# Six-axis collaborative robot arm for rental

**Who and why**
- A rental firm lends robot cells to small workshops for weeks at a time. Arms are moved, knocked and set up by beginners.
- Its technicians repair on site, so downtime and spares decide its profit.

**Goals**
- 5 kg payload at full stretch; reach of at least 800 mm from shoulder axis to last axis.
- Every joint turns at least 150° each way; 150°/s in base, shoulder and elbow, 180°/s in the wrist.
- Repeatability within 0.05 mm.
- Notices contact with a person and stops (ISO/TS 15066).
- Holds its load when power fails; a technician can free a joint without power.
- One technician swaps a joint within an hour using hand tools.

**Limits**
- At most 30 kg, including whatever it stands on, so two people can lift it.
- Footprint at most 300 × 270 mm.
- IP54, 0 to 45 °C.

**Must fit**
- Our benches: four M8 threads, 220 × 190 mm. Benches stand against a wall; the cable leaves that way.
- Our pedestals: four M8 at 45° on a 148 mm circle, and two 6 mm dowels on that circle, 10 mm off the centre line toward the cable.
- Tools: ISO 9409-1-50-4-M6, and an eight-pole M8 connector giving 24 V at 0.8 A.
- Our control box: 48 V DC, 12 A fuse, 200 W mean, CAN, all in one cable with a four-pole M23 plug.

**Volume and cost**
- 3,000 arms a year.
- Works cost at most 4,500 dollars an arm.

**The maker**
- A builder of precision drives with its own machine shop. It cuts no gears and winds no motors.
- Tooling must pay back within a year, and skilled fitters are few.

---

## What a full stretch asks of each joint

I take 408 mm for the upper arm, 376 mm for the forearm and 102.5 mm for the wrist: 886.5 mm of reach. The tool face lies another 94 mm to the side of the last point. Turned the worst way, the payload sits 784 + √(102.5² + 94²) = 923 mm from the shoulder and asks 5 × 9.81 × 0.923 = 45 N m. The links' own weight adds an estimated 70 N m, so the shoulder must hold about 115 N m.

The elbow needs about 47 N m, wrist 1 about 9 and wrist 2 about 5. The last joint carries only what hangs off its axis. The base joint turns against no weight, but its bearing takes the shoulder's whole moment.

## Two joint sizes, three of each

Six tailored joints would be lightest, but would mean six sets of tooling and spares. One size throughout fails on weight: a large link weighs about 4.7 kg and a small one 1.5 kg. Two large wrist links would add 3.2 × 9.81 × (0.784 + 0.887) = 52 N m, which takes the shoulder past its 133 N m rating.

So there are two sizes of one T-shaped module, with barrels of 120 and 77 mm. Each module piece is then needed at least 9,000 times a year, which favours dies and moulds and serves the cost aim. The price is a base and an elbow joint stronger than they need to be.

## Gear, motor and bearing round a hollow axis

A planetary gear with 3 arcminutes of backlash would let the tool wander 0.77 mm at full reach. A strain wave gear has practically none and leaves the middle open.

- **Large joints:** size 25, 121:1, rated at 133 N m, with 207 N m peak. At 75% efficiency the peak needs 207 / (121 × 0.75) = 2.3 N m; the motor gives 2.4. Its 3,100 rpm make 154°/s.
- **Wrist joints:** size 14, 101:1, rated at 13.5 N m. The motor's 0.42 N m give about 32 N m, so the motor and not the gear's 34 N m sets the peak. Its 3,800 rpm make 226°/s.

A crossed roller bearing carries each output. The large one takes 260 N m of tilt, above the 207 N m peak but below the up to 472 N m of a hard brake catch at the shoulder, so the base needs a stronger one or its maker's leave.

An encoder on the motor gives the position. A steel tube brings the output's angle back to a second encoder, which tells at start-up which turn the motor is on. Contact is sensed from motor current, because six torque sensors would strain the cost aim.

The flanges that hold the motor's bearings are aluminium like the housing, so their transition fits last from 0 to 45 °C.

## A brake that lives on half a watt

A coil that held off a strong friction brake would draw power all day from a 200 W budget. Here a spring lifts a 6 mm bolt into the path of a three-spoked star on the motor shaft. The coil takes 6 W to pull in and 0.5 W to hold, or 3 W for six joints.

A star fixed to the shaft would stop the rotor dead and shock the gear. This one slips between two linings: 183 N × 0.4 × 2 faces × 12.9 mm = 1.9 N m, or 230 N m at the joint. Friction may vary from 0.6 to 1.4 times nominal, and the shim sets the slip torque only to within a tenth. A clutch set for 2.2 N m could therefore reach 2.2 × 121 × 1.4 × 1.1 = 410 N m, past the gear's 376 N m shock rating. At 1.9 N m the low end is 1.9 × 121 × 0.6 × 0.9 = 124 N m against the arm's 115, and the high end 1.9 × 121 × 1.4 × 1.1 = 354 N m against the gear's 376. Both pass by under a tenth, but a falling arm also works against the gear's friction: at 75% the high end is 354 / 0.75 = 472 N m, less the rotor's share. Unless that share proves to be at least 96 N m, linings of steadier friction are needed; their friction, the links' weight and how far a falling arm runs on must be tested.

The bolt's tail stands through the driver board, so with the cap off and the arm supported, a finger frees the joint.

## Couplings that open from outside

A conventional bolted flange would have to be reached through the drive. Instead, at every coupling but the upper arm's two ends, ten hexagon screws stand in one face. Their heads pass keyholes in the next flange, an 11° twist seats them, and an open spanner tightens them through a gap of 6 mm, or 5 mm at the forearm tube and wrist. A radial screw fixes the angle.

At 6 kN each and friction of 0.15, the ten M5 screws carry 10 × 6,000 × 0.15 × 0.0495 = 446 N m, more than the gear's shock rating. A split plastic ring and a rubber band then close the gap.

## Links that pass each other

The forearm runs 121.5 mm beside the upper arm, which leaves 121.5 − 44 − 37.5 = 40 mm between the tubes.

The upper arm is an 88 × 5 mm aluminium tube. At 207 N m it sees about 11 MPa at its bored and drilled ends, or 33 at a hole's edge, against a fatigue strength of about 95, so stiffness decides: at 115 N m it bends by under 0.0004 rad. Its flanges are bonded and screwed, and split collars cover the flange screws. The forearm tube is 75 × 4 mm, with bonded flanges and two press-fit cross pins at each end.

## Which pieces earn a die

- **Housings:** pressure die-cast A380. In the large one, gear seat, stator seat and rear pilot step down from 110 to 85 to 82 mm, so they are bored in one chucking.
- **Forearm bend:** gravity-cast A356 on a sand core, because the room inside is wider than its 87 and 52 mm mouths and a steel core could not come out.
- **Base:** gravity-cast A356, drafted from the floor, then machined.
- **Flanges, clamp rings and tool end:** turned aluminium. **Motor shafts:** turned, hardened and ground steel.
- **Caps and collars:** moulded PC-ABS. **Sliding rings:** moulded acetal. **Bands, bushes and grommets:** moulded rubber.
- **Bench plate:** milled from 12 mm aluminium.

Gears, bearings, motors, brake solenoids, encoders and connectors are bought, since the shop makes none of them.

## Four wires through every joint

Slip rings would allow endless turning, but 150° each way does not need them. Two power wires and a twisted CAN pair run down the steel tube and twist there. Rubber grips at the board and flange keep pull off the terminals. How often 103 to 131 mm of free wire bears 175° must be tested. Power is AWG18 as far as wrist 1 and AWG20 beyond. Seven wire sets link the base connector, the six driver boards and the tool board.

## Building up and taking apart

Each module is finished and wired on the bench, the base module once it is coupled to the base. These two then go on the plate with the connector facing the wall. Shoulder, upper arm, elbow, bend, forearm, wrist and tool end follow, and the caps come last. Few fitters can centre a spline within 0.02 mm or shim a clutch, so both jobs need fixtures.

To change a wrist joint, the technician opens the caps, disconnects the wires, takes off band, ring and locating screw, loosens ten screws at each end and twists.

## Check against the brief

- **Payload:** met at the rated torques with its centre of mass at the tool face; motor heat to be tested.
- **Reach:** met, 886.5 mm against 800.
- **Travel:** met: each drive can turn 175° each way, 25° more than asked. Bench and wall take part of that, as they do from any arm mounted there. The shoulder axis is 134 mm above the bench, so the elbow's 60 mm radius touches down at asin((134 − 60) / 408) = 10° below level, or about 100° from upright. Room on the pedestals is to be tested. The elbow stops at 150°, because at 175° the wrist would strike the shoulder; at 150° the wrist 1 axis is still 376 × sin 30° = 188 mm off the upper arm's axis. A wrist folded inward can bring the tool end against the upper arm at about 146°, so it must be turned outward before the elbow closes fully. There are no hard stops, so software in the driver boards sets these limits. Each board also hears the other joints' angles over CAN, and the arm halts before a link meets another, the bench or the wall, whose distance is entered at set-up. Whether it always halts in time is to be tested.
- **Speed:** met by motor speed, 154 and 226°/s against 150 and 180; full-load running to be tested.
- **Repeatability and contact limits:** to be tested.
- **Holding without power:** to be tested, since a large joint's clutch may hold as little as 124 N m against the shoulder's 115. A joint turns up to about 1° before it is caught, which is 16 mm at the tool from the shoulder alone. That could crush a hand, so when the power fails each driver board shorts its motor's windings, but only at low speed and for a few seconds: at full speed their drag would add to the clutch's torque and overload the gear, and later it would hinder whoever frees the joint by hand. A capacitor on the board keeps the bridge's lower switches closed for that time. How softly the arm then sinks must be tested.
- **Release without power:** met.
- **One-hour swap:** to be tested.
- **Mass:** met at an estimated 26.1 kg of 30 with the plate.
- **Footprint:** met, 270 × 240 mm within 300 × 270.
- **Bench, pedestal, tool face, tool connector and supply connector:** met by holes at 220 × 190 mm, circles of 148 and 50 mm, an eight-pole M8 and a four-pole M23, except that the tool face's pin hole has no H7 in the model yet.
- **200 W mean:** to be tested on a real cycle. Lifting with shoulder and elbow at 150°/s takes (115 + 47) × 2.62 / 0.75 = 566 W before motor losses, of the 12 A fuse's 576, so software must cap it.
- **IP54 and 0 to 45 °C:** to be tested. Caps and gaps are sealed, but the coupling faces close metal on metal.
- **Volume:** the tooling is chosen for 3,000 arms a year; whether it pays back within one must be worked out from quotes.
- **Cost:** not costed; it must be, against 4,500 dollars, before release. Shared modules, die-cast housings and the missing torque sensors serve it.

One more risk: about 1 mm of housing wall remains under the deepest coupling holes, those of the large housing. They are therefore drilled 10.9 mm deep at full diameter, within 0.2 mm, from the machined face. The machine measures each new drill's length, and the first and last housing of a batch are gauged.

design.py (build123d, millimetres) builds the pieces and their assembly, and ends with product, the parts list, where each made piece names the folder of its shop programs. Its other words: bodies: what moves as one, the first standing still; joins: how the copies of a body hold; joints: a tree, each at 0 in the pose drawn; stops: copies that meet at the end of a range; couples: gears, screws, belts and cables; springs: their two ends; order: each copy with the way it comes from, and how far; show: about six seconds of the product at work; stands: false if it is held, hung or bolted down; mounted: what a wall, door or bench holds; yearly: how many are made in a year; spec: the ratings, loads, sizes and flows of such a product; drives: what moves each axis; tools: tool points with their payload; harnesses: wires and cables with their ends, holds and runs, cut to length; tolerances: datums, sizes and fits that matter, by piece. Part 1 of 3:

FILE: design.py
"""I5, a six-axis collaborative arm: three large and three small joint modules, two tubes, a base and a tool end."""
from itertools import accumulate
from math import cos, hypot, radians, sin, sqrt, tan
from types import SimpleNamespace

from build123d import *


# ---------------------------------------------------------------- axes
SHOULDER_HEIGHT, UPPER_ARM, FOREARM, FOREARM_STEP, TOOL_FACE = 122, 408, 376, 121.5, -94
POSE = (34, 19, 10, 86, -70, -75)
TRAVEL = 175  # each way, as the drives can turn; the driver boards' software stops the elbow at 150

# ---------------------------------------------------------------- threads and fits
PITCH = {2: 0.4, 2.5: 0.45, 3: 0.5, 4: 0.7, 5: 0.8, 6: 1, 8: 1.25}
CLEAR = {2: 2.4, 2.5: 2.9, 3: 3.4, 4: 4.5, 5: 5.5, 8: 8.5}
HEAD = {2: 3.8, 2.5: 4.5, 3: 5.5, 4: 7, 5: 8.5, 8: 13}
KEY = {2: 1.5, 2.5: 2, 3: 2.5, 4: 3, 5: 4, 8: 6}
PILOT, COUPLING_PLAY = 0.02, 0.05  # play of a loose spigot and of a flange in its recess, a side; the bearing flanges have transition fits
BOND = 0.03  # bond line, a side
LEAD = 0.4  # lead-in chamfer
BREAK = 0.3  # on cut edges that a hand meets
STOCK = 0.6  # left on die-cast faces that are machined
DRAFT = 1.2

# ---------------------------------------------------------------- joint modules
# A module's z is its joint's axis, from the output (-z) to the cap (+z); the branch points along +x at z = 0.
LARGE = SimpleNamespace(
    name="Large",
    barrel=120, front=-60.5, rim=44, slant=15, wall=4, blend=5, scallop=24,
    branch=116, branch_end=70, recess_d=112, recess=6,
    top=80, cap_wall=2.5, cap_edge=6, cap_bead=8, facet=36,
    seam_d=117.5, mate=-76.5, flange_t=7, ring_face=-64.5,
    coupling=5, coupling_pcd=99, coupling_length=16, coupling_thread=9.3, washer=(9, 1), keyhole=9.8, head_room=0.7, locator=3, locator_z=3.1,
    stator_rib=5, rib=2.6, boss=9, cored=4, rib_rings=(20, 41), window=(-8, 39, 6, 8.5),
    gear=110, gear_seat=-31, gear_screw=4, gear_pcd=100, gear_count=12, gear_length=35, gear_sink=5.2,
    spline=85, spline_t=10, collar=88.4, pitch_d=63.5, hat_wall=0.6, brim=3.5, race=88, race_face=-56,
    spline_pilot=2.5, spline_seal=(68, 1), brim_seal=(90, 1), hub_seal=(18, 1),
    output_pcd=77, output_pairs=6, output_length=20, cam_screw=3, cam_pcd=23.5, cam_web=4, cam_length=10, cam_pilot=6,
    plate=4.5, seal=(30, 40, 7), front_bearing=(30, 42, 7), rear_bearing=(25, 37, 7),
    stator=85, stack=23, stack_z=-18.5, winding=5.5, air_gap=63, rotor_bore=51, stator_rim=2.2,
    shaft_start=-60, shaft_bore=16, rear_seat=18, deck=24, deck_d=109, rear_pcd=100, rear_boss=14, brake_r=38, reader_r=38,
    clutch=29, clutch_strip=0.55, clutch_free=5.3, clutch_force=183, slip=1.9, groove=21, circlip=(1.2, 2.8),  # DIN 471 22
    wheel_bore=22, spoke_root=5.6, spoke_blend=5, sensor_angle=180,
    tube=12, tube_bore=9, tube_bearing=(12, 18, 4), track=13.5, grip=4.2, hub=38, hub_boss=20, hub_pcd=29,
    post=50, post_pcd=100, spacer_pcd=96, board=108, plug_r=46,
    edge_terminal=(19, 0), centre_terminal=(40, 142), edge_plug=(36, -18), centre_plug=(12, -16),
    size=25, ratio=121, rated=133, peak=207, shock=376, speed=150)
SMALL = SimpleNamespace(
    name="Small",
    barrel=77, front=-42, rim=32.5, slant=13, wall=2.8, blend=3.5, scallop=18,
    branch=75, branch_end=50.5, recess_d=71, recess=5,
    top=62, cap_wall=2, cap_edge=3, cap_bead=5, facet=23,
    seam_d=75.5, mate=-57, flange_t=6.5, ring_face=-47,
    coupling=3, coupling_pcd=62, coupling_length=12, coupling_thread=6.5, washer=(6, 0.5), keyhole=6.8, head_room=0, locator=2.5, locator_z=2.6,
    stator_rib=4.8, rib=1.8, boss=6.5, cored=0, rib_rings=(12, 25), window=(-6, 24, 5, 8.5),
    gear=70, gear_seat=-24, gear_screw=3, gear_pcd=64, gear_count=8, gear_length=25, gear_sink=3.2,
    spline=50, spline_t=6, collar=54, pitch_d=35.6, hat_wall=0.4, brim=2.5, race=54, race_face=-41,
    spline_pilot=2, spline_seal=(38, 0.6), brim_seal=(56, 1), hub_seal=(12, 1),
    output_pcd=44, output_pairs=4, output_length=16, cam_screw=2, cam_pcd=16, cam_web=2.5, cam_length=6, cam_pilot=4,
    plate=3, seal=(20, 28, 4), front_bearing=(20, 32, 7), rear_bearing=(17, 26, 5),
    stator=50, stack=14, stack_z=-13, winding=4, air_gap=35, rotor_bore=26, stator_rim=1.6,
    shaft_start=-44.5, shaft_bore=10.5, rear_seat=12.5, deck=16.5, deck_d=69, rear_pcd=61, rear_boss=9, brake_r=22.5, reader_r=21.5,
    clutch=21, clutch_strip=0.28, clutch_free=5.5, clutch_force=47, slip=0.35, groove=15.2, circlip=(1, 2.2),  # DIN 471 16
    wheel_bore=16, spoke_root=3.7, spoke_blend=3, sensor_angle=0,
    tube=8, tube_bore=5.5, tube_bearing=(8, 12, 3.5), track=9, grip=3.6, hub_boss=14,
    hub=24, hub_pcd=18.5,
    post=40, post_pcd=62, spacer_pcd=59, board=69, plug_r=28.5,
    edge_terminal=(21, -52), centre_terminal=(28, 142), edge_plug=(17.5, 3.5), centre_plug=(11.5, -4),
    size=14, ratio=101, rated=13.5, peak=34, shock=66, speed=180)
COUPLING_ANGLES = [side * a for side in (1, -1) for a in range(30, 151, 30)]
TWIST = 11  # from a keyhole's eye to its seat
POST_ANGLES, SPACER_ANGLES = (60, 180, 300), (40, 160, 280)
BRAKE_ANGLE, READER_ANGLE, LEAD_ANGLE, BRAKE_PLUG_ANGLE, READER_PLUG_ANGLE = 204, 138, 90, 250, 116
SPACER, BOARD_T, CAP_NOTCH, SCALLOP_DEPTH, BEAD_H, BEAD_RISE = 25, 1.6, 3.5, 0.7, 4.5, 0.8
REBATE, CAP_LIP, CAP_PLAY, GASKET_W, GASKET_H, SEAL_WASHER_T = 3.5, 1.5, 0.15, 1.5, 3, 0.5
SLIDING_WALL, SLIDING_FLANGE, SLIDING_SPLIT = 1.2, 1.2, 0.5
BAND_STRETCH, BAND_WALL, BAND_BEND, BAND_RELIEF = 0.02, 0.85, 0.2, 0.15
CLUTCH_GAP, WASHER_T, LINING_T, WHEEL_T, CLUTCH_SPRING, SHIM_T, GROOVE_W = 0.8, 1.2, 0.8, 1.5, 3, 1.5, 1.3
CLUTCH_Z, LINING_Z, WHEEL_Z, TOP_LINING_Z, TOP_WASHER_Z, SPRING_Z, SHIM_Z, CIRCLIP_Z = accumulate(
    (CLUTCH_GAP, WASHER_T, LINING_T, WHEEL_T, LINING_T, WASHER_T, CLUTCH_SPRING, SHIM_T))  # over the rear flange
SPOKES, SPOKE_TIP, SPOKE_FACET = 3, 2, (0.7, 0.5)
PIN_D, PIN_NECK, PIN_TAIL, PIN_PLAY, PIN_STROKE, PIN_X = 6, 2, 3, 0.1, 3, -3
JOURNAL_TIGHT, LAND_EASE, TUBE_EASE = 0.005, 0.01, 0.01  # on the diameter
RETAINER_T, RETAINER_WALL, RETAINER_GROOVE, RETAINER_DEPTH, RETAINER_LAND = 0.8, 1.8, 0.9, 0.5, 1.3  # the front bearing's two rings
FOOT_HOLES = [(7.5, -3.3), (7.5, 3.3)]  # of solenoid and reader, from their stations
SHAFT_END, WAVE_T, WAVE_STRIP, TUBE_SEAL_W = 15.5, 1.4, 0.4, 3
STATOR_SLOTS, SLOT_MOUTH = 18, 1.6
RING_H, RING_T, RING_WALL, RING_SCREW, RING_SCREW_Z, RING_SCREW_ANGLE, READER_H, READER_GAP = 5.4, 2, 3, 2, 2.3, 180, 2.5, 0.6  # encoders
RING_TRAVEL = 0.6  # the output tube stands this far past its encoder ring
GLAND_WIDE, GLAND_DEEP = 1.3, 0.75  # an O-ring's groove, in cords
HUB_T, HUB_SCREW, HUB_SCREW_LENGTH, HUB_THREAD = 1.5, 2, 4, 3.1
BUSH_D, BUSH_HOLE, BUSH_HEAD, BUSH_SHANK, BUSH_TIGHT, BUSH_SLIT = 10, 7.5, 1.5, 3, 0.25, 0.5
for m in (LARGE, SMALL):
    m.r = m.barrel / 2
    m.face = m.branch_end - m.recess
    m.web = m.mate + m.flange_t
    m.seam = m.ring_face - m.mate - m.recess
    m.brim_z = m.gear_seat - m.plate
    m.stack_end = m.stack_z + m.stack
    m.pilot = m.stator - m.stator_rim - 0.8
    m.bearing_z = m.gear_seat - 2
    m.bearing_end = m.bearing_z + m.front_bearing[2]
    m.shaft_groove, m.bore_groove = m.front_bearing[0] - 2 * RETAINER_DEPTH, m.front_bearing[1] + 2 * RETAINER_DEPTH
    m.seal_z = m.bearing_z - 2 - m.seal[2]
    m.flats = m.wheel_bore - 1.5
    m.pin_r = m.brake_r + PIN_X
    m.wheel = m.pin_r - PIN_NECK / 2 - 0.5
    m.circlip_z = m.deck + CIRCLIP_Z
    m.groove_top = m.circlip_z + m.circlip[0]
    m.lip = m.r - m.cap_wall + 1.3
    m.board_z = m.deck + SPACER
    m.edge_bush = (m.board - BUSH_D) / 2
    m.output_ring_z = m.board_z - READER_H - READER_GAP - RING_H
    m.tube_end = m.output_ring_z + RING_H + RING_TRAVEL
    m.tube_seal = (*m.tube_bearing[:2], TUBE_SEAL_W)
    m.tube_bearing_z = m.deck + SHAFT_END - m.tube_bearing[2]
    m.motor_ring, m.output_ring = (m.wheel_bore, 2 * m.reader_r - 20), (m.tube, 2 * m.track + 5)
    m.hub_seal_z = m.web - 2.2
    m.spline_faces = [(m.web, 1), (m.web + m.spline_t, -1)]  # each with the way into the metal
    m.brim_faces = [(m.brim_z - m.brim, 1), (m.brim_z, -1)]
    m.gear_angles = [(k + 0.5) * 360 / m.gear_count for k in range(m.gear_count)]
    m.rear_angles = [side * (m.gear_angles[0] + a) for side in (1, -1) for a in (0, 90)]
    m.output_angles = [(k + side / 6) * 360 / m.output_pairs for k in range(m.output_pairs) for side in (-1, 1)]
    m.gear_thread = 2 * m.gear_screw + 0.5
CAM_ANGLES, HUB_ANGLES = range(45, 360, 90), range(0, 360, 60)

# ---------------------------------------------------------------- plate, base, links, tool end
PLATE_X, PLATE_Y, PLATE_T, PLATE_CORNER, PLATE_INSET, PLATE_CHAMFER = 270, 240, 12, 15, 25, 1
BENCH_HOLE, BENCH_SINK, BENCH_SINK_H, BASE_SPOT = 9, 15, 8, 16
BASE_D, BASE_RIM, BASE_NECK, BASE_BORE, BASE_PCD, DOWEL_OFFSET, BASE_DRAFT = 170, 22, 120, 86, 148, 10, 2
BASE_FACE = SHOULDER_HEIGHT + LARGE.mate
BOSS_WIDTH, BOSS_TOP, INLET_Z, INLET_THREAD = 38, 42, 21, 20
ARM_D, ARM_WALL, ARM_SPIGOT, ARM_SCREW_Z, ARM_SCREW_ANGLES = 88, 5, 40, 13, range(45, 360, 90)
ARM_LENGTH = UPPER_ARM - 2 * LARGE.branch_end
ARM_SEAT = ARM_D - 2 * ARM_WALL + 2
COLLAR_H, COLLAR_TIP, COLLAR_WALL, COLLAR_SCREW, COLLAR_FLOOR, COLLAR_SLIT = 27, 94, 2.2, (49.2, 12), 2.5, 0.6
COLLAR_WAIST, COLLAR_BULGE = (52, 18), 32
COLLAR_POCKET, COLLAR_MOUTH, COLLAR_MOUTH_ANGLE = 5.8, 14, 15
FORE_D, FORE_WALL, FORE_SPIGOT, FORE_NECK, FORE_BORE = 75, 4, 30, 54, 40
FORE_SEAT = FORE_D - 2 * FORE_WALL + 2
FORE_PIN, FORE_PIN_LENGTH, FORE_PIN_Z, FORE_PIN_ANGLES = 4, 8, 18, (0, 180)  # flush, and painted over
FORE_PIN_HOLE = 3.98  # a press fit for the ISO 2338 m6 pins, which have nothing behind them
BEND_END, BEND_WALL = 68, 5
BEND_BORES, BEND_FLANGES, BEND_ROOT, CORE_DRAFT = (87, 52), (15, 11), 3, 2
FORE_LENGTH = FOREARM - BEND_END - SMALL.branch_end - 2 * SMALL.seam
# ISO 9409-1-50-4-M6
FLANGE_D, FLANGE_H, FLANGE_PCD, FLANGE_RECESS, FLANGE_RECESS_H, FLANGE_HOLE_H = 63, 7, 50, 31.5, 8, 6
TOOL_D, TOOL_SPLIT, TOOL_STEP, TOOL_ROOM, TOOL_FLOOR, TOOL_RING_BORE = 75, -62, 2, 56, -82.5, 45
TOOL_SCREW_PCD, TOOL_SCREW_ANGLES = 63, (15, 45, 105, 135, 165, 195, 225, 285, 315, 345)
PORT_Z, PORT_ANGLE, PORT_SEAT, PORT_SPOT, PORT_TIP = -70.5, 75, 36.5, 12, 47
TOOL_BOARD, TOOL_BOARD_PCD, TOOL_BOARD_ANGLES, TOOL_SPACER = 54, 46, (165, 255, 345), 3
TOOL_POWER_PLUG, TOOL_BUS_PLUG, TOOL_PORT_PLUG = (-8.5, -13.5), (-8, -5.5), (-10, 13)


# ================================================================ helpers
def polar(r, angle):
    return r * cos(radians(angle)), r * sin(radians(angle))


def circle_of(pcd, angles):
    return [polar(pcd / 2, a) for a in angles]


def turned(points, angle):
    c, s = polar(1, angle)
    return [(x * c - y * s, x * s + y * c) for x, y in points]


def lean(length, angle=DRAFT):
    return length * tan(radians(angle))


def chamfered(points):
    """An outline whose corners (r, z, c) are broken by c."""
    out = []
    for k, (r, z, *c) in enumerate(points):
        if not c:
            out.append((r, z))
            continue
        for r1, z1, *_ in (points[k - 1], points[(k + 1) % len(points)]):
            step = c[0] / hypot(r1 - r, z1 - z)
            out.append((r + (r1 - r) * step, z + (z1 - z) * step))
    return out


def half_section(points, rounds=()):
    """The sketch of a round piece from its (r, z) corners; rounds: (corner's number, radius)."""
    with BuildSketch(Plane.XZ) as sketch:
        with BuildLine():
            Polyline(*chamfered(points), close=True)
        make_face()
        for k, radius in rounds:
            fillet(sketch.vertices().sort_by_distance((*points[k][:2], 0))[0], radius)
    return sketch.sketch


def sleeve(bore, outside, z0, z1):
    return half_section([(bore / 2, z0), (outside / 2, z0), (outside / 2, z1), (bore / 2, z1)])


def up(z):
    """A face at height z that looks up."""
    return Plane.XY.offset(z)


def down(z):
    """A face at height z that looks down; its y runs the other way."""
    return Plane(origin=(0, 0, z), x_dir=(1, 0, 0), z_dir=(0, 0, -1))


def outward(r, z, angle=0):
    """A face at radius r that looks away from the z axis; its x runs along z."""
    return Plane(origin=(*polar(r, angle), z), x_dir=(0, 0, 1), z_dir=(*polar(1, angle), 0))


def drill(face, points, d, depth):
    with Locations(*[face.location * Pos(*p) for p in points]):
        Cylinder(d / 2, depth, align=(Align.CENTER, Align.CENTER, Align.MAX), mode=Mode.SUBTRACT)


def tap(face, points, d, depth):
    """Blind threads, drilled two pitches deeper."""
    drill(face, points, d, depth)
    drill(face, points, d - PITCH[d], depth + 2 * PITCH[d])


def break_mouths(face, points, d):
    with Locations(*[face.location * Pos(*p) for p in points]):
        Cone(d / 2, d / 2 + BREAK, BREAK, align=(Align.CENTER, Align.CENTER, Align.MAX), mode=Mode.SUBTRACT)


def block(x0, x1, y0, y1, z0, z1, mode=Mode.ADD):
    with Locations((x0, y0, z0)):
        Box(x1 - x0, y1 - y0, z1 - z0, align=Align.MIN, mode=mode)


def glands(size, faces):
    """Cuts an O-ring's groove in each of the faces."""
    bore, cord = size
    for z, inward in faces:
        revolve(sleeve(bore, bore + 2 * GLAND_WIDE * cord, z, z + inward * GLAND_DEEP * cord), Axis.Z, mode=Mode.SUBTRACT)


def rim_plane(m, lift=0):
    return Plane(origin=(0, 0, m.rim), x_dir=(cos(radians(m.slant)), 0, sin(radians(m.slant))),
                 z_dir=(-sin(radians(m.slant)), 0, cos(radians(m.slant)))).offset(lift)


def coupling_seat(m, face):
    """Machines the recess, the ten threads and the locating notch that take a keyhole flange."""
    r, over = m.recess_d / 2, m.recess + 3
    cut = half_section([(0, 0), (r, 0), (r, m.recess, LEAD), (r + 6, m.recess), (r + 6, over), (0, over)])
    revolve(face.location * cut, Axis(face.origin, face.z_dir), mode=Mode.SUBTRACT)
    tap(face, circle_of(m.coupling_pcd, COUPLING_ANGLES), m.coupling, m.coupling_thread)
    with Locations(face.location * Pos(r + 2, 0, 0)):
        Box(8, HEAD[m.locator] + 0.1, over, align=(Align.CENTER, Align.CENTER, Align.MIN), mode=Mode.SUBTRACT)


def keyholes(m, z):
    """Cuts the ten keyholes and the locating screw's thread in a flange whose mating face lies at z."""
    with BuildSketch(up(z)) as slots:
        for a in COUPLING_ANGLES:
            with BuildLine(mode=Mode.PRIVATE) as path:
                CenterArc((0, 0), m.coupling_pcd / 2, a, TWIST)
            SlotArc(path.wire(), CLEAR[m.coupling])
        with Locations(*circle_of(m.coupling_pcd, [a + TWIST for a in COUPLING_ANGLES])):
            Circle(m.keyhole / 2)
    extrude(slots.sketch, m.flange_t, dir=(0, 0, 1), mode=Mode.SUBTRACT)
    tap(outward(m.recess_d / 2, z + m.locator_z), [(0, 0)], m.locator, 7)


# ================================================================ housings and caps
def housing_skin(m):
    """The outside of a housing as cast: barrel, branch, blend, rim bead and the two scallops at the output end."""
    with BuildPart() as skin:
        Cylinder(m.r, 4 * m.r, rotation=(0, 0, 180))
        with BuildSketch(outward(0, 0)):
            Circle(m.branch / 2)
        extrude(amount=m.branch_end + STOCK)
        fillet(skin.edges().filter_by(GeomType.BSPLINE), m.blend)
        with BuildPart():
            Cylinder(m.r + BEAD_RISE, 4 * m.r, rotation=(0, 0, 180))
            split(bisect_by=rim_plane(m, -BEAD_H), keep=Keep.TOP)
            chamfer(edges().filter_by(GeomType.ELLIPSE), BEAD_RISE - 0.15)
        split(bisect_by=rim_plane(m), keep=Keep.BOTTOM)
        split(bisect_by=up(m.front - STOCK), keep=Keep.TOP)
        half_chord = 0.9 * m.r
        arc = (half_chord ** 2 + m.scallop ** 2) / (2 * m.scallop)
        with BuildPart(mode=Mode.SUBTRACT):
            with BuildSketch(Plane.XZ), Locations((0, m.front + m.scallop - arc)):
                Circle(arc)
            extrude(amount=m.r + 1, both=True)
            Cylinder(m.r - SCALLOP_DEPTH, 8 * m.r, mode=Mode.SUBTRACT)
    return skin.part


def register(m, r, depth, height):
    """The slanted slice of a slim cone by which the cap's lip sits in the housing's rebate."""
    rise = m.r / 2
    with BuildPart() as slice_:
        revolve(half_section([(0, m.rim - rise), (r - lean(rise, 0.6), m.rim - rise), (r + lean(rise, 0.6), m.rim + rise), (0, m.rim + rise)]), Axis.Z)
        split(bisect_by=rim_plane(m, -depth), keep=Keep.TOP)
        split(bisect_by=rim_plane(m, height), keep=Keep.BOTTOM)
    return slice_.part


def front_core(m):
    """The gear's and the stator's room as cast."""
    gear, stator, pilot = (d / 2 - STOCK / 2 for d in (m.gear, m.stator, m.pilot))
    z0, z1, z2, z3 = m.front - STOCK, m.gear_seat - STOCK, m.stack_end - STOCK, m.rear_seat + STOCK
    with BuildPart() as core:
        revolve(half_section([(0, z0), (gear, z0), (gear - lean(z1 - z0), z1), (stator, z1), (stator - lean(z2 - z1), z2),
                              (pilot, z2 + STOCK), (pilot - lean(z3 - z2), z3), (0, z3)], [(2, 1)]), Axis.Z)
    return core.part


def rear_core(m):
    """The mouth with its rebate, the pockets between the ribs round the stator's sleeve, and the notch for the motor's leads."""
    floor, mouth = m.rear_seat + STOCK, m.r - m.wall
    with BuildPart() as core:
        revolve(half_section([(0, floor), (mouth, floor), (mouth + lean(m.top - floor), m.top), (0, m.top)]), Axis.Z)
        add(register(m, m.lip + CAP_PLAY, REBATE, 1))
        with BuildSketch(up(floor)) as pockets:
            Circle(mouth - 0.2)
            Circle(m.stator / 2 + m.wall - 0.5, mode=Mode.SUBTRACT)
            with PolarLocations(m.gear_pcd / 2, m.gear_count, m.gear_angles[0]):
                Rectangle(m.r / 2, m.stator_rib, mode=Mode.SUBTRACT)
            with Locations(*[Rot(0, 0, a) * Pos(m.gear_pcd / 2, 0) for a in m.rear_angles]):
                Rectangle(m.r / 2, m.gear_screw + 3, mode=Mode.SUBTRACT)
            fillet(pockets.vertices(), 2)
        extrude(amount=m.gear_seat + m.wall - floor, taper=DRAFT)
        with BuildSketch(up(floor)), PolarLocations(m.stator / 2, 1, LEAD_ANGLE):
            Rectangle(14, 9)
        extrude(amount=m.stack_end + 2 - floor, taper=3)
    return core.part


def branch_core(m):
    """The branch's recess, the pockets between its rings and ribs, and the wire window."""
    face, (inner, outer), (z0, z1, w0, w1) = outward(m.face + STOCK, 0), m.rib_rings, m.window
    boss = [(m.boss, m.rib / 2), (m.coupling / 4, m.boss / 2), (-m.coupling / 4, m.boss / 2), (-m.boss, m.rib / 2)]
    with BuildPart() as core:
        with BuildSketch(face) as pockets:
            Circle(m.recess_d / 2 - 1.2)
            with Locations(*[Rot(0, 0, a) * Pos(m.coupling_pcd / 2, 0) for a in range(0, 360, 30)]):
                Polygon(*[(x, side * y) for side in (1, -1) for x, y in boss[::side]], align=None, mode=Mode.SUBTRACT)
            Circle(outer + m.rib, mode=Mode.SUBTRACT)
            with BuildSketch():
                Circle(outer)
                with Locations(*[Rot(0, 0, a) * Pos(outer, 0) for a in (*COUPLING_ANGLES, 180)]):
                    Rectangle(2 * outer - inner, m.rib, mode=Mode.SUBTRACT)
                Circle(inner + m.rib, mode=Mode.SUBTRACT)
            fillet(pockets.vertices(), 1.3)
            Circle(inner)
        extrude(amount=-0.8 * m.face, taper=DRAFT)
        if m.cored:
            with BuildSketch(face), PolarLocations(m.coupling_pcd / 2, 12):
                Circle(m.cored / 2)
            extrude(amount=-5 * m.cored, taper=0.8)
        Cylinder(m.r, 4 * m.r, rotation=(0, 0, 180), mode=Mode.SUBTRACT)
        with BuildSketch(face) as window:
            Polygon((z0, -w0), (z1, -w1), (z1, w1), (z0, w0), align=None)
            fillet(window.vertices(), 4)
        extrude(amount=m.r - m.wall - 3 - m.face - STOCK, taper=DRAFT)
        with BuildSketch(face):
            Circle(m.recess_d / 2 - STOCK)
        extrude(amount=m.recess, taper=-3)
    return core.part


def housing(m):
    with BuildPart() as part:
        add(housing_skin(m))
        for core in (front_core, rear_core, branch_core):
            add(core(m), mode=Mode.SUBTRACT)
        revolve(half_section(housing_bore(m) + [(0, m.rear_seat + 1), (0, m.front - 1), (m.r + 3, m.front - 1)]), Axis.Z, mode=Mode.SUBTRACT)
        drill(up(m.rear_seat + 1), [(0, 0)], m.deck_d + 1, 1)
        tap(down(m.gear_seat), circle_of(m.gear_pcd, m.gear_angles), m.gear_screw, m.gear_thread)
        tap(up(m.rear_seat), circle_of(m.rear_pcd, m.rear_angles), m.gear_screw, m.gear_thread + 0.5)
        coupling_seat(m, outward(m.face, 0))
    return part.part


def housing_bore(m):
    """Front face, gear seat, stator seat and the rear flange's pilot, all bored in one chucking."""
    gear, stator, pilot = m.gear / 2, m.stator / 2 + BOND, m.pilot / 2
    return [(m.r + 3, m.front), (gear, m.front, LEAD), (gear, m.gear_seat), (stator, m.gear_seat, LEAD), (stator, m.stack_end),
            (pilot, m.stack_end), (pilot, m.rear_seat + 1)]


def cap_form(m, inset):
    """The cap's outside, or with inset its inside: drafted skirt, round shoulder, raised top with two facets, three screw notches."""
    top, foot = m.top - inset, m.rim - lean(m.r + 3, m.slant) - CAP_LIP
    r0 = m.r + 0.2 - inset
    r1 = r0 - lean(top - 2 - foot, 1.5)
    crown = m.r - m.cap_edge - 2.2 - inset / 2
    with BuildPart() as form:
        revolve(half_section([(0, foot), (r0, foot), (r1, top - 2), (crown, top - 2), (crown - 2, top), (0, top)], [(2, m.cap_edge - inset)]), Axis.Z)
        for side in (1, -1):
            split(bisect_by=Plane(origin=(0, side * m.facet, top), z_dir=(0, side * 3.2, m.r - m.facet)), keep=Keep.BOTTOM)
        with BuildSketch(up(top - CAP_NOTCH)), Locations(*[Rot(0, 0, a) * Pos(m.post_pcd / 2 + 8, 0) for a in POST_ANGLES]):
            SlotCenterToCenter(16, 7 + 2 * inset)
        extrude(amount=CAP_NOTCH + 1, taper=-5, mode=Mode.SUBTRACT)
        if not inset:
            with BuildPart():
                revolve(half_section([(0, foot), (r0 + 1.2, foot), (r1 + 1.5, top), (0, top)]), Axis.Z)
                split(bisect_by=rim_plane(m, m.cap_bead + 1), keep=Keep.BOTTOM)
                chamfer(edges().filter_by(GeomType.ELLIPSE), 1)
            split(bisect_by=rim_plane(m, CAP_PLAY), keep=Keep.TOP)
            add(register(m, m.lip, CAP_LIP + 1, 1))
        split(bisect_by=rim_plane(m, -CAP_LIP), keep=Keep.TOP)
    return form.part


def cap(m):
    with BuildPart() as part:
        add(cap_form(m, 0))
        add(cap_form(m, m.cap_wall), mode=Mode.SUBTRACT)
        drill(up(m.top), circle_of(m.post_pcd, POST_ANGLES), CLEAR[3], CAP_NOTCH + m.cap_wall)
    return part.part


def gasket(m):  # the cap's lip squeezes the sponge from 3 to 2; it is drawn near that height
    with BuildPart() as part:
        revolve(sleeve(2 * (m.lip - GASKET_W), 2 * m.lip, 0, m.top), Axis.Z)
        split(bisect_by=rim_plane(m, -REBATE), keep=Keep.TOP)
        split(bisect_by=rim_plane(m, 0.4 - CAP_LIP), keep=Keep.BOTTOM)
    return part.part


# ================================================================ seams
def clamp_ring_profile(m):
    bore, shoulder = m.race / 2 + 1, m.front - 0.3
    relief, floor = m.recess_d / 2 - 0.8, m.ring_face + m.head_room  # clears the coupling screws' heads
    face = [(bore, floor), (relief, floor), (relief, m.ring_face)] if m.head_room else [(bore, m.ring_face)]
    return [*face, (m.seam_d / 2, m.ring_face, LEAD), (m.seam_d / 2, shoulder, BREAK), (m.gear / 2 - COUPLING_PLAY, shoulder),
            (m.gear / 2 - COUPLING_PLAY, m.race_face, LEAD), (bore, m.race_face)]


def clamp_ring(m):
    """The black ring at the housing's mouth; its screws clamp output bearing, flexspline and front flange."""
    holes = circle_of(m.gear_pcd, m.gear_angles)
    with BuildPart() as part:
        revolve(half_section(clamp_ring_profile(m)), Axis.Z)
        drill(down(m.ring_face), holes, CLEAR[m.gear_screw], m.race_face - m.ring_face)
        drill(down(m.ring_face), holes, HEAD[m.gear_screw] + 0.5, m.gear_sink)
    return part.part


def sliding_ring(m):
    """A split ring that is sprung over the spanner gap; the band shuts the split, and presses its flange on the clamp ring, where it slides."""
    r, rim, step, top = m.recess_d / 2, m.seam_d / 2 - 0.1, m.seam - SLIDING_FLANGE, m.seam - 0.03
    with BuildPart() as part:
        revolve(half_section([(r + 0.06, 0.3), (r + SLIDING_WALL - 0.06, 0.3), (r + SLIDING_WALL, step), (rim, step), (rim, top), (r, top), (r, step)]), Axis.Z)
        block(-m.r, 0, -SLIDING_SPLIT / 2, SLIDING_SPLIT / 2, 0, m.seam, Mode.SUBTRACT)
    return part.part


def band(m):
    """Soft rubber, 40 Shore A, as moulded. Its stretch holds it in the groove between the branch's rim and the sliding ring's flange.
    It is hollow inside: its flat back is narrower than the groove, and only its two lips bend, to seal on the rim and to press the flange."""
    r, rim, groove = round((m.recess_d / 2 + SLIDING_WALL) * (1 - BAND_STRETCH), 2), m.seam_d / 2 - 0.1, m.seam - SLIDING_FLANGE
    lip = [(rim - BAND_WALL, BAND_RELIEF + BAND_WALL), (r, BAND_WALL - BAND_BEND), (r, -BAND_BEND), (rim, BAND_RELIEF)]
    with BuildPart() as part:
        revolve(half_section(lip + [(x, groove - z) for x, z in lip[::-1]]), Axis.Z)
    return part.part


# ================================================================ plate and base
BASE_BOLTS = circle_of(BASE_PCD, range(45, 360, 90))
BASE_DOWELS = [(DOWEL_OFFSET, side * sqrt((BASE_PCD / 2) ** 2 - DOWEL_OFFSET ** 2)) for side in (1, -1)]
BENCH_BOLTS = [(i * (PLATE_X / 2 - PLATE_INSET), j * (PLATE_Y / 2 - PLATE_INSET)) for i, j in ((1, 1), (-1, 1), (-1, -1), (1, -1))]
INLET_ANGLE = 90  # the connector points to the wall


def make_bench_plate():
    """The corner holes take the user's four M8 bench bolts."""
    with BuildPart() as part:
        with BuildSketch():
            RectangleRounded(PLATE_X, PLATE_Y, PLATE_CORNER)
        extrude(amount=PLATE_T)
        chamfer(part.edges().group_by(Axis.Z)[-1], PLATE_CHAMFER)
        chamfer(part.edges().group_by(Axis.Z)[0], BREAK)
        drill(up(PLATE_T), BENCH_BOLTS, BENCH_HOLE, PLATE_T)
        drill(up(PLATE_T), BENCH_BOLTS, BENCH_SINK, BENCH_SINK_H)
        break_mouths(up(PLATE_T), BENCH_BOLTS, BENCH_SINK)
        break_mouths(down(0), BENCH_BOLTS, BENCH_HOLE)
        drill(up(PLATE_T), BASE_BOLTS, 8, PLATE_T)
        drill(up(PLATE_T), turned(BASE_DOWELS, INLET_ANGLE), 6, PLATE_T)
    return part.part


def base_casting(stock=0):
    """Rim, neck and connector boss, drafted from the floor; stock lies on the floor, the neck's end and the boss's face."""
    top, rim, neck, bore = BASE_FACE + LARGE.recess + stock, BASE_D / 2, BASE_NECK / 2, BASE_BORE / 2
    with BuildPart() as part:
        revolve(half_section([(bore - lean(stock, BASE_DRAFT), -stock), (rim + lean(stock, BASE_DRAFT), -stock), (rim - lean(BASE_RIM, BASE_DRAFT), BASE_RIM),
                              (neck, BASE_RIM), (neck - lean(top - BASE_RIM, BASE_DRAFT), top), (bore + lean(top, BASE_DRAFT), top)], [(2, 1.5), (3, 2)]), Axis.Z)
        with BuildSketch(Plane.YZ.offset(neck - 8)) as boss:
            w0, w1 = BOSS_WIDTH / 2 + lean(stock, BASE_DRAFT), BOSS_WIDTH / 2 - lean(BOSS_TOP, BASE_DRAFT)
            Polygon((-w0, -stock), (w0, -stock), (w1, BOSS_TOP), (-w1, BOSS_TOP), align=None)
            fillet(boss.vertices().group_by(Axis.Y)[-1], 12)
        extrude(amount=rim + 2 * stock - neck + 8)
        if stock:
            split(bisect_by=Plane(origin=(rim + 2 * stock, 0, -stock), z_dir=(1, 0, lean(1, BASE_DRAFT))), keep=Keep.BOTTOM)
    return part.part


def base_cut_faces(casting):
    """The floor, the neck's end and the boss's face."""
    flats = casting.faces().filter_by(GeomType.PLANE)
    return flats.sort_by(Axis.Z)[0], flats.sort_by(Axis.Z)[-1], flats.sort_by(Axis.X)[-1]


def make_base():
    with BuildPart() as part:
        add(base_casting())
        chamfer({edge for face in base_cut_faces(part.part) for edge in face.edges()}, LEAD)
        coupling_seat(LARGE, up(BASE_FACE))
        drill(up(BASE_RIM), BASE_BOLTS, CLEAR[8], BASE_RIM)
        drill(up(BASE_RIM), BASE_BOLTS, BASE_SPOT, 1)
        break_mouths(up(BASE_RIM), BASE_BOLTS, BASE_SPOT)
        drill(down(0), BASE_DOWELS, 6.02, 12)
        drill(down(0), BASE_DOWELS, 5.8, 13)
        drill(outward(BASE_D / 2, INLET_Z), [(0, 0)], INLET_THREAD, 14)
        drill(outward(BASE_D / 2, INLET_Z), [(0, 0)], INLET_THREAD - 1.5, BASE_D / 2 - 30)
    return part.part


# ================================================================ upper arm
def tube_profile(d, wall, seat, depth, length):
    """A tube with a bored seat in each end."""
    r, bore, seat = d / 2, d / 2 - wall, seat / 2
    return [(seat, 0, LEAD), (r, 0, LEAD), (r, length, LEAD), (seat, length, LEAD), (seat, length - depth), (bore, length - depth), (bore, depth), (seat, depth)]


ARM_TUBE_PROFILE = tube_profile(ARM_D, ARM_WALL, ARM_SEAT, ARM_SPIGOT + 1, ARM_LENGTH)
ARM_FLANGE_PROFILE = [(ARM_SEAT / 2 - 7, -LARGE.recess, LEAD), (LARGE.recess_d / 2 - COUPLING_PLAY, -LARGE.recess, LEAD), (LARGE.recess_d / 2 - COUPLING_PLAY, 0, LEAD),
                      (ARM_SEAT / 2 - BOND, 0), (ARM_SEAT / 2 - BOND, ARM_SPIGOT, 1), (ARM_SEAT / 2 - 7, ARM_SPIGOT, LEAD)]


def make_upper_arm_tube():
    with BuildPart() as part:
        revolve(half_section(ARM_TUBE_PROFILE), Axis.Z)
        for a in ARM_SCREW_ANGLES:
            drill(outward(ARM_D / 2, 0, a), [(ARM_SCREW_Z, 0), (ARM_LENGTH - ARM_SCREW_Z, 0)], CLEAR[5], 2 * ARM_WALL)
    return part.part


def make_upper_arm_flange():
    with BuildPart() as part:
        revolve(half_section(ARM_FLANGE_PROFILE), Axis.Z)
        drill(up(0), circle_of(LARGE.coupling_pcd, COUPLING_ANGLES), CLEAR[5], LARGE.recess)
        tap(outward(LARGE.recess_d / 2, LARGE.locator_z - LARGE.recess), [(0, 0)], LARGE.locator, 7)
        for a in ARM_SCREW_ANGLES:
            drill(outward(ARM_SEAT / 2, ARM_SCREW_Z, a), [(0, 0)], 5, 10)
    return part.part


def collar_form(inset):
    """The flare's outside, which bulges at the foot and runs out hollow toward the tube, or with inset the room under it."""
    top = COLLAR_H - inset
    foot, waist, tip = (LARGE.branch / 2 + 0.3 - inset, 0.2), (COLLAR_WAIST[0] - inset, COLLAR_WAIST[1]), (COLLAR_TIP / 2 - inset / 2, top - 0.6)
    with BuildPart() as form:
        with BuildSketch(Plane.XZ):
            with BuildLine():
                bulge = RadiusArc(foot, waist, -COLLAR_BULGE)
                TangentArc(waist, tip, tangent=bulge % 1)
                Polyline(tip, (ARM_D / 2, top), (0, top), (0, 0.2 if inset else 12), foot)
            make_face()
        revolve(axis=Axis.Z, revolution_arc=180)
    return form.part


def collar_pockets():
    """The two screw pockets: the head's, and the one behind the pilot hole. Each is cut open toward the flare, so that its outer wall ends in a land."""
    x, z = COLLAR_SCREW
    with BuildPart() as pockets:
        for side, floor in ((1, COLLAR_FLOOR), (-1, 8)):
            with BuildSketch(Plane.ZX.offset(floor)), Locations((z, side * x)):
                Circle(COLLAR_POCKET / 2)
            extrude(amount=COLLAR_MOUTH - floor, taper=-0.6)
            with BuildSketch(Plane.ZX.offset(COLLAR_MOUTH)), Locations(Pos(z, side * x) * Rot(0, 0, side * (90 - COLLAR_MOUTH_ANGLE)) * Pos(COLLAR_POCKET / 2, 0)):
                SlotCenterToCenter(COLLAR_POCKET, COLLAR_POCKET + 2 * lean(COLLAR_MOUTH - floor, 0.6))
            extrude(amount=30, taper=-0.6)
    return pockets.part


def make_collar_half():
    """Two of these, screwed tight round the tube, hide the upper arm's flange screws."""
    x, z = COLLAR_SCREW
    with BuildPart() as part:
        add(collar_form(0))
        with BuildPart(mode=Mode.SUBTRACT):
            add(collar_form(COLLAR_WALL))
            with BuildSketch(Plane.ZX), Locations((z, x + 5), (z, -x - 5)):
                SlotCenterToCenter(10, 8.4, rotation=90)
            extrude(amount=45, taper=-0.6, mode=Mode.SUBTRACT)
        Cylinder(ARM_D / 2, 3 * COLLAR_H, mode=Mode.SUBTRACT)
        add(collar_pockets(), mode=Mode.SUBTRACT)
        drill(Plane.ZX.offset(8), [(z, x)], 3.2, 8)
        with BuildSketch(Plane.ZX), Locations((z, -x)):
            Circle(1.2)
        extrude(amount=8, taper=0.7, mode=Mode.SUBTRACT)
        split(bisect_by=Plane.ZX.offset(COLLAR_SLIT / 2), keep=Keep.TOP)
    return part.part


# ================================================================ forearm
BEND_START, BEND_STOP = LARGE.mate - 3.5, BEND_END - 4
BEND_FACE = Plane(origin=(BEND_END - SMALL.recess, 0, -FOREARM_STEP), x_dir=(0, 0, -1), z_dir=(1, 0, 0))
BEND_ENDS = list(zip((LARGE, SMALL), (up(LARGE.mate), BEND_FACE), BEND_BORES, BEND_FLANGES))


def bend_form(inset):
    """Circles that fan round the inner corner, from the elbow's diameter to the forearm's."""
    big, small = LARGE.branch / 2, FORE_D / 2
    wide, deep = (BEND_STOP - big, BEND_STOP + big), (FOREARM_STEP - small + BEND_START, FOREARM_STEP + small + BEND_START)
    with BuildPart() as form:
        for angle in range(0, 91, 15):
            c, s = polar(1, angle)
            near, far = (((c / a) ** n + (s / b) ** n) ** (-1 / n) for a, b, n in zip(wide, deep, (2, 2.4)))
            middle = (near + far) / 2
            with BuildSketch(Plane(origin=(BEND_STOP - middle * c, 0, BEND_START - middle * s), x_dir=(c, 0, s), z_dir=(s, 0, -c))):
                Circle((far - near) / 2 - inset)
        loft()
    return form.part


def bend_skin(stock=0):
    with BuildPart() as skin:
        add(bend_form(0))
        elbow, wrist = skin.faces().filter_by(GeomType.PLANE).sort_by(SortBy.AREA, reverse=True)
        extrude(elbow, LARGE.mate + LARGE.recess + stock - BEND_START, dir=(0, 0, 1))
        extrude(wrist, BEND_END + stock - BEND_STOP, dir=(1, 0, 0))
    return skin.part


def bend_core(prints=1):
    """The room inside. At each end it leaves an even flange, no wider than its threads need, which is blended into the wall."""
    with BuildPart() as core:
        add(bend_form(BEND_WALL))
        for _, face, _, flange in BEND_ENDS:
            split(bisect_by=face.offset(-flange), keep=Keep.BOTTOM)
        fillet({edge for flat in core.faces().filter_by(GeomType.PLANE) for edge in flat.edges()}, BEND_ROOT)
        for m, face, bore, flange in BEND_ENDS:
            r, deep, end = bore / 2, flange + BEND_WALL, m.recess + prints
            neck = half_section([(0, -deep), (r + lean(deep, CORE_DRAFT), -deep), (r - lean(end, CORE_DRAFT), end), (0, end)])
            revolve(face.location * neck, Axis(face.origin, face.z_dir))
    return core.part


def make_forearm_bend():
    with BuildPart() as part:
        add(bend_skin(1))
        add(bend_core(2), mode=Mode.SUBTRACT)
        coupling_seat(LARGE, up(LARGE.mate))
        coupling_seat(SMALL, BEND_FACE)
    return part.part


FORE_START = SMALL.recess + SMALL.seam  # from a mating face to the tube
FORE_TUBE_PROFILE = tube_profile(FORE_D, FORE_WALL, FORE_SEAT, FORE_SPIGOT, FORE_LENGTH)
FORE_FLANGE_PROFILE = [(FORE_BORE / 2, 0, LEAD), (SMALL.recess_d / 2 - COUPLING_PLAY, 0, LEAD), (SMALL.recess_d / 2 - COUPLING_PLAY, SMALL.flange_t),
                       (FORE_NECK / 2, SMALL.flange_t), (FORE_NECK / 2, FORE_START), (FORE_SEAT / 2 - BOND, FORE_START),
                       (FORE_SEAT / 2 - BOND, FORE_START + FORE_SPIGOT, LEAD), (FORE_SEAT / 2 - 4, FORE_START + FORE_SPIGOT, LEAD),
                       (FORE_SEAT / 2 - 4, FORE_START + 8, 2), (FORE_BORE / 2, FORE_START + 8, LEAD)]


def make_forearm_tube():
    with BuildPart() as part:
        revolve(half_section(FORE_TUBE_PROFILE), Axis.Z)
        for a in FORE_PIN_ANGLES:
            drill(outward(FORE_D / 2, 0, a), [(FORE_PIN_Z, 0), (FORE_LENGTH - FORE_PIN_Z, 0)], FORE_PIN_HOLE, FORE_PIN_LENGTH)
    return part.part


def make_forearm_flange():
    """Bonded in the tube; two cross pins clock its keyholes to the other end's, and carry the wrist if the bond fails."""
    with BuildPart() as part:
        revolve(half_section(FORE_FLANGE_PROFILE), Axis.Z)
        keyholes(SMALL, 0)
        for a in FORE_PIN_ANGLES:
            drill(outward(FORE_SEAT / 2, FORE_START + FORE_PIN_Z, a), [(0, 0)], FORE_PIN_HOLE, FORE_PIN_LENGTH)
    return part.part


# ================================================================ tool end
TOOL_SEAT = TOOL_SPLIT - TOOL_STEP
TOOL_RING_PROFILE = [(TOOL_RING_BORE / 2, TOOL_SEAT, LEAD), (SMALL.recess_d / 2 - COUPLING_PLAY, TOOL_SEAT, LEAD), (SMALL.recess_d / 2 - COUPLING_PLAY, TOOL_SPLIT + 0.2),
                     (TOOL_D / 2, TOOL_SPLIT + 0.2, 0.2), (TOOL_D / 2, SMALL.mate + SMALL.recess, 0.2), (SMALL.recess_d / 2, SMALL.mate + SMALL.recess, LEAD),
                     (SMALL.recess_d / 2, SMALL.mate), (TOOL_RING_BORE / 2, SMALL.mate, LEAD)]
TOOL_BODY_PROFILE = [(0, TOOL_FACE + FLANGE_RECESS_H), (FLANGE_RECESS / 2, TOOL_FACE + FLANGE_RECESS_H), (FLANGE_RECESS / 2, TOOL_FACE, 0.5),
                     (FLANGE_D / 2, TOOL_FACE, 0.8), (FLANGE_D / 2, TOOL_FACE + FLANGE_H), (TOOL_D / 2, TOOL_FACE + FLANGE_H, 1),
                     (TOOL_D / 2, TOOL_SPLIT, 0.2), (SMALL.recess_d / 2, TOOL_SPLIT, LEAD), (SMALL.recess_d / 2, TOOL_SEAT),
                     (TOOL_ROOM / 2, TOOL_SEAT, LEAD), (TOOL_ROOM / 2, TOOL_FLOOR), (0, TOOL_FLOOR)]
FLANGE_ANGLES = [PORT_ANGLE + a for a in range(45, 360, 90)]


def make_tool_coupling_ring():
    with BuildPart() as part:
        revolve(half_section(TOOL_RING_PROFILE), Axis.Z)
        drill(up(SMALL.mate), circle_of(SMALL.coupling_pcd, COUPLING_ANGLES), SMALL.coupling, SMALL.mate - TOOL_SEAT)
        half = HEAD[SMALL.locator] / 2 + 0.05
        block(SMALL.coupling_pcd / 2, TOOL_D, -half, half, SMALL.mate, 0, Mode.SUBTRACT)
        with Locations(up(SMALL.mate)), Locations(*circle_of(TOOL_SCREW_PCD, TOOL_SCREW_ANGLES)):
            CounterSinkHole(CLEAR[2.5] / 2, 3, counter_sink_angle=90)
    return part.part


def make_tool_flange():
    with BuildPart() as part:
        revolve(half_section(TOOL_BODY_PROFILE), Axis.Z)
        tap(down(TOOL_FACE), circle_of(FLANGE_PCD, [-a for a in FLANGE_ANGLES]), 6, FLANGE_HOLE_H)
        drill(down(TOOL_FACE), circle_of(FLANGE_PCD, [-PORT_ANGLE]), 6, FLANGE_HOLE_H)
        drill(down(TOOL_FACE), circle_of(FLANGE_PCD, [-PORT_ANGLE]), 5.8, FLANGE_HOLE_H + 1)
        break_mouths(down(TOOL_FACE), circle_of(FLANGE_PCD, [-a for a in (*FLANGE_ANGLES, PORT_ANGLE)]), 6)
        tap(up(TOOL_SEAT), circle_of(TOOL_SCREW_PCD, TOOL_SCREW_ANGLES), 2.5, 6.5)
        tap(up(TOOL_FLOOR), circle_of(TOOL_BOARD_PCD, TOOL_BOARD_ANGLES), 3, 6.5)
        drill(outward(TOOL_D / 2, PORT_Z, PORT_ANGLE), [(0, 0)], PORT_SPOT, TOOL_D / 2 - PORT_SEAT)
        with Locations(outward(PORT_SEAT + BREAK, PORT_Z, PORT_ANGLE)):
            Cone(PORT_SPOT / 2, PORT_SPOT / 2 + 1, 1, align=(Align.CENTER, Align.CENTER, Align.MIN), mode=Mode.SUBTRACT)
        drill(outward(TOOL_D / 2, PORT_Z, PORT_ANGLE), [(0, 0)], 8, 12)
    return part.part


# ================================================================ drive train, made
def output_flange_profile(m):
    r, hub, spline, collar = m.recess_d / 2 - COUPLING_PLAY, m.hub_boss / 2, m.spline / 2 + PILOT / 2, m.web + 3
    return [(m.hub / 2 + 0.2, m.mate), (r, m.mate, LEAD), (r, m.web, 0.2), (m.collar / 2, m.web), (m.collar / 2, collar), (spline, collar, LEAD),
            (spline, m.web), (hub, m.web), (hub, m.mate + HUB_T, LEAD), (m.hub / 2 + 0.2, m.mate + HUB_T)]


def output_flange(m):
    holes = circle_of(m.output_pcd, m.output_angles)
    with BuildPart() as part:
        revolve(half_section(output_flange_profile(m)), Axis.Z)
        keyholes(m, m.mate)
        drill(down(m.mate), holes, CLEAR[m.gear_screw], m.flange_t)
        drill(down(m.mate), holes, HEAD[m.gear_screw] + 0.5, m.gear_screw + 0.2)
        tap(down(m.mate + HUB_T), circle_of(m.hub_pcd, HUB_ANGLES), HUB_SCREW, HUB_THREAD)
    return part.part

def front_flange_profile(m):
    seal, seat, boss = m.seal[1] / 2, m.front_bearing[1] / 2, m.bore_groove / 2 + m.plate / 2
    mouth, stop, end = m.seal_z - 0.6, m.seal_z + m.seal[2], m.bearing_end + RETAINER_GROOVE + RETAINER_LAND
    return [(seal, mouth, LEAD), (seal + 2.5, mouth, LEAD), (seal + 2.5, m.brim_z), (m.gear / 2, m.brim_z), (m.gear / 2, m.gear_seat, LEAD),
            (boss, m.gear_seat), (boss, end, 0.8), (seat, end, 0.3), (seat, m.bearing_z), (seal - 0.8, m.bearing_z, 0.3), (seal - 0.8, stop), (seal, stop)]


def front_flange(m):
    """Holds the fixed bearing between a shoulder and a retaining ring; the seal goes in last, from the gear's side."""
    with BuildPart() as part:
        revolve(half_section(front_flange_profile(m)), Axis.Z)
        revolve(sleeve(m.front_bearing[0], m.bore_groove, m.bearing_end, m.bearing_end + RETAINER_GROOVE), Axis.Z, mode=Mode.SUBTRACT)
        drill(up(m.gear_seat), circle_of(m.gear_pcd, m.gear_angles), CLEAR[m.gear_screw], m.plate)
    return part.part


def rear_flange_profile(m):
    seat, floor = m.rear_bearing[1] / 2, m.rear_boss + m.rear_bearing[2] + WAVE_T
    return [(seat, m.rear_boss, LEAD), (m.pilot / 2, m.rear_boss, LEAD), (m.pilot / 2, m.rear_seat), (m.deck_d / 2, m.rear_seat),
            (m.deck_d / 2, m.deck, LEAD), (seat - 2.5, m.deck), (seat - 2.5, floor), (seat, floor)]


def deck_slots(m):
    """Notches in the rear flange's rim: angle, radius of the round end, width."""
    return [(0, m.stator / 2 + 6, 12), (LEAD_ANGLE, m.air_gap / 2 + 3, 8)]


def foot_holes(m):
    return [p for r, a in ((m.brake_r, BRAKE_ANGLE), (m.reader_r, READER_ANGLE)) for p in turned([(r + x, y) for x, y in FOOT_HOLES], a)]


def post_holes(m):
    return circle_of(m.post_pcd, POST_ANGLES) + circle_of(m.spacer_pcd, SPACER_ANGLES)


def rear_flange(m):
    through = m.deck - m.rear_boss
    with BuildPart() as part:
        revolve(half_section(rear_flange_profile(m)), Axis.Z)
        with BuildSketch(up(m.deck)):
            for angle, r, width in deck_slots(m):
                with Locations(Rot(0, 0, angle) * Pos(r + 20, 0)):
                    SlotCenterToCenter(40, width)
        extrude(amount=-through, mode=Mode.SUBTRACT)
        drill(up(m.deck), circle_of(m.rear_pcd, m.rear_angles), CLEAR[m.gear_screw], through)
        drill(up(m.deck), post_holes(m), 3, through)
        drill(up(m.deck), foot_holes(m), 2.5, through)
        drill(up(m.deck), [polar(m.pin_r, BRAKE_ANGLE)], PIN_D, through)  # guides the brake pin, and takes its load
    return part.part


def shaft_seats(m):
    """The ground seats as (diameter, from, to): wave generator and seal, front bearing, rotor, rear bearing, brake wheel."""
    front, rear, clutch = m.front_bearing[0], m.rear_bearing[0], m.deck + CLUTCH_Z
    return [(front - LAND_EASE, m.shaft_start, m.bearing_z), (front + JOURNAL_TIGHT, m.bearing_z, m.bearing_end),
            (m.rotor_bore - 2 * BOND, m.stack_z, m.stack_end), (rear + JOURNAL_TIGHT, m.rear_boss, clutch), (m.wheel_bore - 2 * PILOT, clutch, m.deck + SHAFT_END)]


def shaft_bores(m):
    """The ground bores, for the output tube's seal and its bearing."""
    return [(m.tube_seal[1], m.shaft_start, m.shaft_start + TUBE_SEAL_W + LEAD), (m.tube_bearing[1] + BOND, m.tube_bearing_z, m.deck + SHAFT_END)]


def shaft_profile(m, stock=0):
    land, front, rotor, rear, wheel = (seat[0] / 2 + stock for seat in shaft_seats(m))
    collar, stop, neck = m.front_bearing[0] / 2 + 1.5, m.rotor_bore / 2 + 1.5, m.rear_bearing[0] / 2 + 1.3
    bore, shoulder, clutch, end = m.shaft_bore / 2, m.bearing_end, m.deck + CLUTCH_Z, m.deck + SHAFT_END
    (seal, _, seal_floor), (seat, seat_floor, _) = ((d / 2 - stock, z0, z1) for d, z0, z1 in shaft_bores(m))
    return [(seal, m.shaft_start, 0.3), (land, m.shaft_start, LEAD), (land, m.bearing_z - 0.5), (front, m.bearing_z), (front, shoulder), (collar, shoulder),
            (collar, m.stack_z), (rotor, m.stack_z, LEAD), (rotor, m.stack_end), (stop, m.stack_end), (stop, m.stack_end + 2), (neck, m.stack_end + 2),
            (neck, m.rear_boss), (rear, m.rear_boss), (rear, clutch), (wheel, clutch), (wheel, end, LEAD), (seat, end, 0.3),
            (seat, seat_floor), (bore, seat_floor), (bore, seal_floor), (seal, seal_floor)]


def motor_shaft(m):
    """Its collar and a retaining ring hold the front bearing, which takes the wave generator's thrust both ways."""
    with BuildPart() as part:
        revolve(half_section(shaft_profile(m)), Axis.Z)
        revolve(sleeve(m.shaft_groove, m.front_bearing[1], m.bearing_z - RETAINER_GROOVE, m.bearing_z), Axis.Z, mode=Mode.SUBTRACT)
        revolve(sleeve(m.groove, m.clutch, m.groove_top - GROOVE_W, m.groove_top), Axis.Z, mode=Mode.SUBTRACT)
        for y in (m.flats / 2, -m.flats / 2 - 5):
            block(-m.r, m.r, y, y + 5, m.deck + CLUTCH_Z, m.top, Mode.SUBTRACT)
        tap(down(m.shaft_start), circle_of(m.cam_pcd, CAM_ANGLES), m.cam_screw, m.cam_length - m.cam_web + 1)
    return part.part


def wheel_outline(m):
    """Tapered spokes, which bend evenly; the facets at their tips meet the bolt flat."""
    hub, (back, inward) = m.clutch / 2, SPOKE_FACET
    flank = [(hub - 0.5, m.spoke_root / 2), (m.wheel - back, SPOKE_TIP / 2), (m.wheel, SPOKE_TIP / 2 - inward)]
    with BuildSketch() as outline:
        Circle(hub)
        with PolarLocations(0, SPOKES, BRAKE_ANGLE + 180 / SPOKES):
            Polygon(*[(x, -side * y) for side in (1, -1) for x, y in flank[::side]], align=None)
        fillet([v for v in outline.vertices() if abs(hypot(v.X, v.Y) - hub) < 0.1 and abs(v.Y) > 0.1], m.spoke_blend)
    return outline.sketch


def eye(m, keyed):
    with BuildSketch() as hole:
        Circle(m.wheel_bore / 2 + 0.08)
        if keyed:
            Rectangle(m.barrel, m.flats + 0.15, mode=Mode.INTERSECT)
    return hole.sketch


def brake_wheel(m):
    """A light star of spring steel. 
    Caught at full speed, one spoke takes the star's own 0.1 J (small: 0.015 J) at 950 MPa (670); the strip, temper C1500, yields at 1300."""
    with BuildPart() as part:
        extrude(wheel_outline(m), WHEEL_T)
        extrude(eye(m, False), WHEEL_T, mode=Mode.SUBTRACT)
    return part.part


def brake_washer(m):
    with BuildPart() as part:
        Cylinder(m.clutch / 2, WASHER_T, align=(Align.CENTER, Align.CENTER, Align.MIN))
        extrude(eye(m, True), WASHER_T, mode=Mode.SUBTRACT)
    return part.part


def tube_hub_profile(m):
    boss, seat = m.hub_boss / 2 - PILOT / 2, m.tube / 2 + BOND / 2
    return [(m.tube_bore / 2, m.mate, 0.3), (m.hub / 2, m.mate, 0.2), (m.hub / 2, m.mate + HUB_T), (boss, m.mate + HUB_T), (boss, m.web, LEAD),
            (seat, m.web, LEAD), (seat, m.mate + 1), (m.tube_bore / 2, m.mate + 1)]


def hub_gland(m):
    """The groove round the hub's boss: floor, mouth, from, to."""
    cord = m.hub_seal[1]
    return m.hub_boss - 2 * GLAND_DEEP * cord, m.hub_boss, m.hub_seal_z - GLAND_WIDE * cord / 2, m.hub_seal_z + GLAND_WIDE * cord / 2


def tube_hub(m):
    with BuildPart() as part:
        revolve(half_section(tube_hub_profile(m)), Axis.Z)
        revolve(sleeve(*hub_gland(m)), Axis.Z, mode=Mode.SUBTRACT)
        drill(down(m.mate), circle_of(m.hub_pcd, HUB_ANGLES), CLEAR[HUB_SCREW], HUB_T)
    return part.part


def tube_seat(m):
    """Ground from end to end, for hub, seal, bearing and encoder ring: diameter, from, to."""
    return m.tube - TUBE_EASE, m.mate + 1, m.tube_end


def output_tube_profile(m, stock=0):
    d, z0, z1 = tube_seat(m)
    return [(m.tube_bore / 2, z0), (d / 2 + stock, z0, 0.3 + stock), (d / 2 + stock, z1, 0.3 + stock), (m.tube_bore / 2, z1, 0.3)]


def output_tube(m):
    """Brings the output's angle back to the encoder, and keeps the wires off the motor shaft. Hardened to 50 HRC for the seal's lip."""
    with BuildPart() as part:
        revolve(half_section(output_tube_profile(m)), Axis.Z)
    return part.part


def wire_bush(m):
    """Clipped round the wires and pushed into the driver board, whose hole shuts its slit: twist and pull end here, short of the terminals."""
    bore, waist, tip = m.grip / 2, BUSH_HOLE / 2 + BUSH_TIGHT, -BOARD_T - BUSH_HEAD
    with BuildPart() as part:
        revolve(half_section([(bore + 0.5, tip), (waist - 0.5, tip), (waist + 0.4, -BOARD_T - 0.4), (waist + 0.4, -BOARD_T), (waist, -BOARD_T), (waist, 0),
                              (BUSH_D / 2, 0), (BUSH_D / 2 - 0.1, BUSH_HEAD), (bore, BUSH_HEAD, 0.4), (bore, -BOARD_T)]), Axis.Z)
        block(-BUSH_D, 0, -BUSH_SLIT / 2, BUSH_SLIT / 2, tip, BUSH_HEAD, Mode.SUBTRACT)
    return part.part


def wire_grommet(m):
    """Grips the wires at the output flange in the same way, so that they twist inside the tube."""
    r, bore = m.tube_bore / 2 + BUSH_TIGHT, m.grip / 2
    with BuildPart() as part:
        revolve(half_section([(bore + 0.5, -BUSH_SHANK), (r, -BUSH_SHANK, 0.3), (r, 0), (m.tube / 2 + 1.5, 0), (m.tube / 2 + 1.4, BUSH_HEAD), (bore, BUSH_HEAD, 0.4),
                              (bore, -BUSH_HEAD)]), Axis.Z)
        block(-m.tube, 0, -BUSH_SLIT / 2, BUSH_SLIT / 2, -BUSH_SHANK, BUSH_HEAD, Mode.SUBTRACT)
    return part.part


def board_outline(m):
    with BuildSketch() as outline:
        Circle(m.board / 2)
        with Locations(*[Rot(0, 0, a) * Pos(m.post_pcd / 2 + 5, 0) for a in POST_ANGLES]):
            SlotCenterToCenter(10, 8, mode=Mode.SUBTRACT)
        with Locations((m.board / 2, 0)):
            Rectangle(BUSH_D, 4, mode=Mode.SUBTRACT)
        with Locations((0, 0), (m.edge_bush, 0)):
            Circle(BUSH_HOLE / 2, mode=Mode.SUBTRACT)
        with Locations(polar(m.pin_r, BRAKE_ANGLE)):
            Circle(PIN_TAIL / 2 + 0.75, mode=Mode.SUBTRACT)
    return outline.sketch


def driver_board(m):
    with BuildPart() as part:
        extrude(board_outline(m), BOARD_T)
        drill(up(BOARD_T), circle_of(m.spacer_pcd, SPACER_ANGLES), 3.2, BOARD_T)
    return part.part
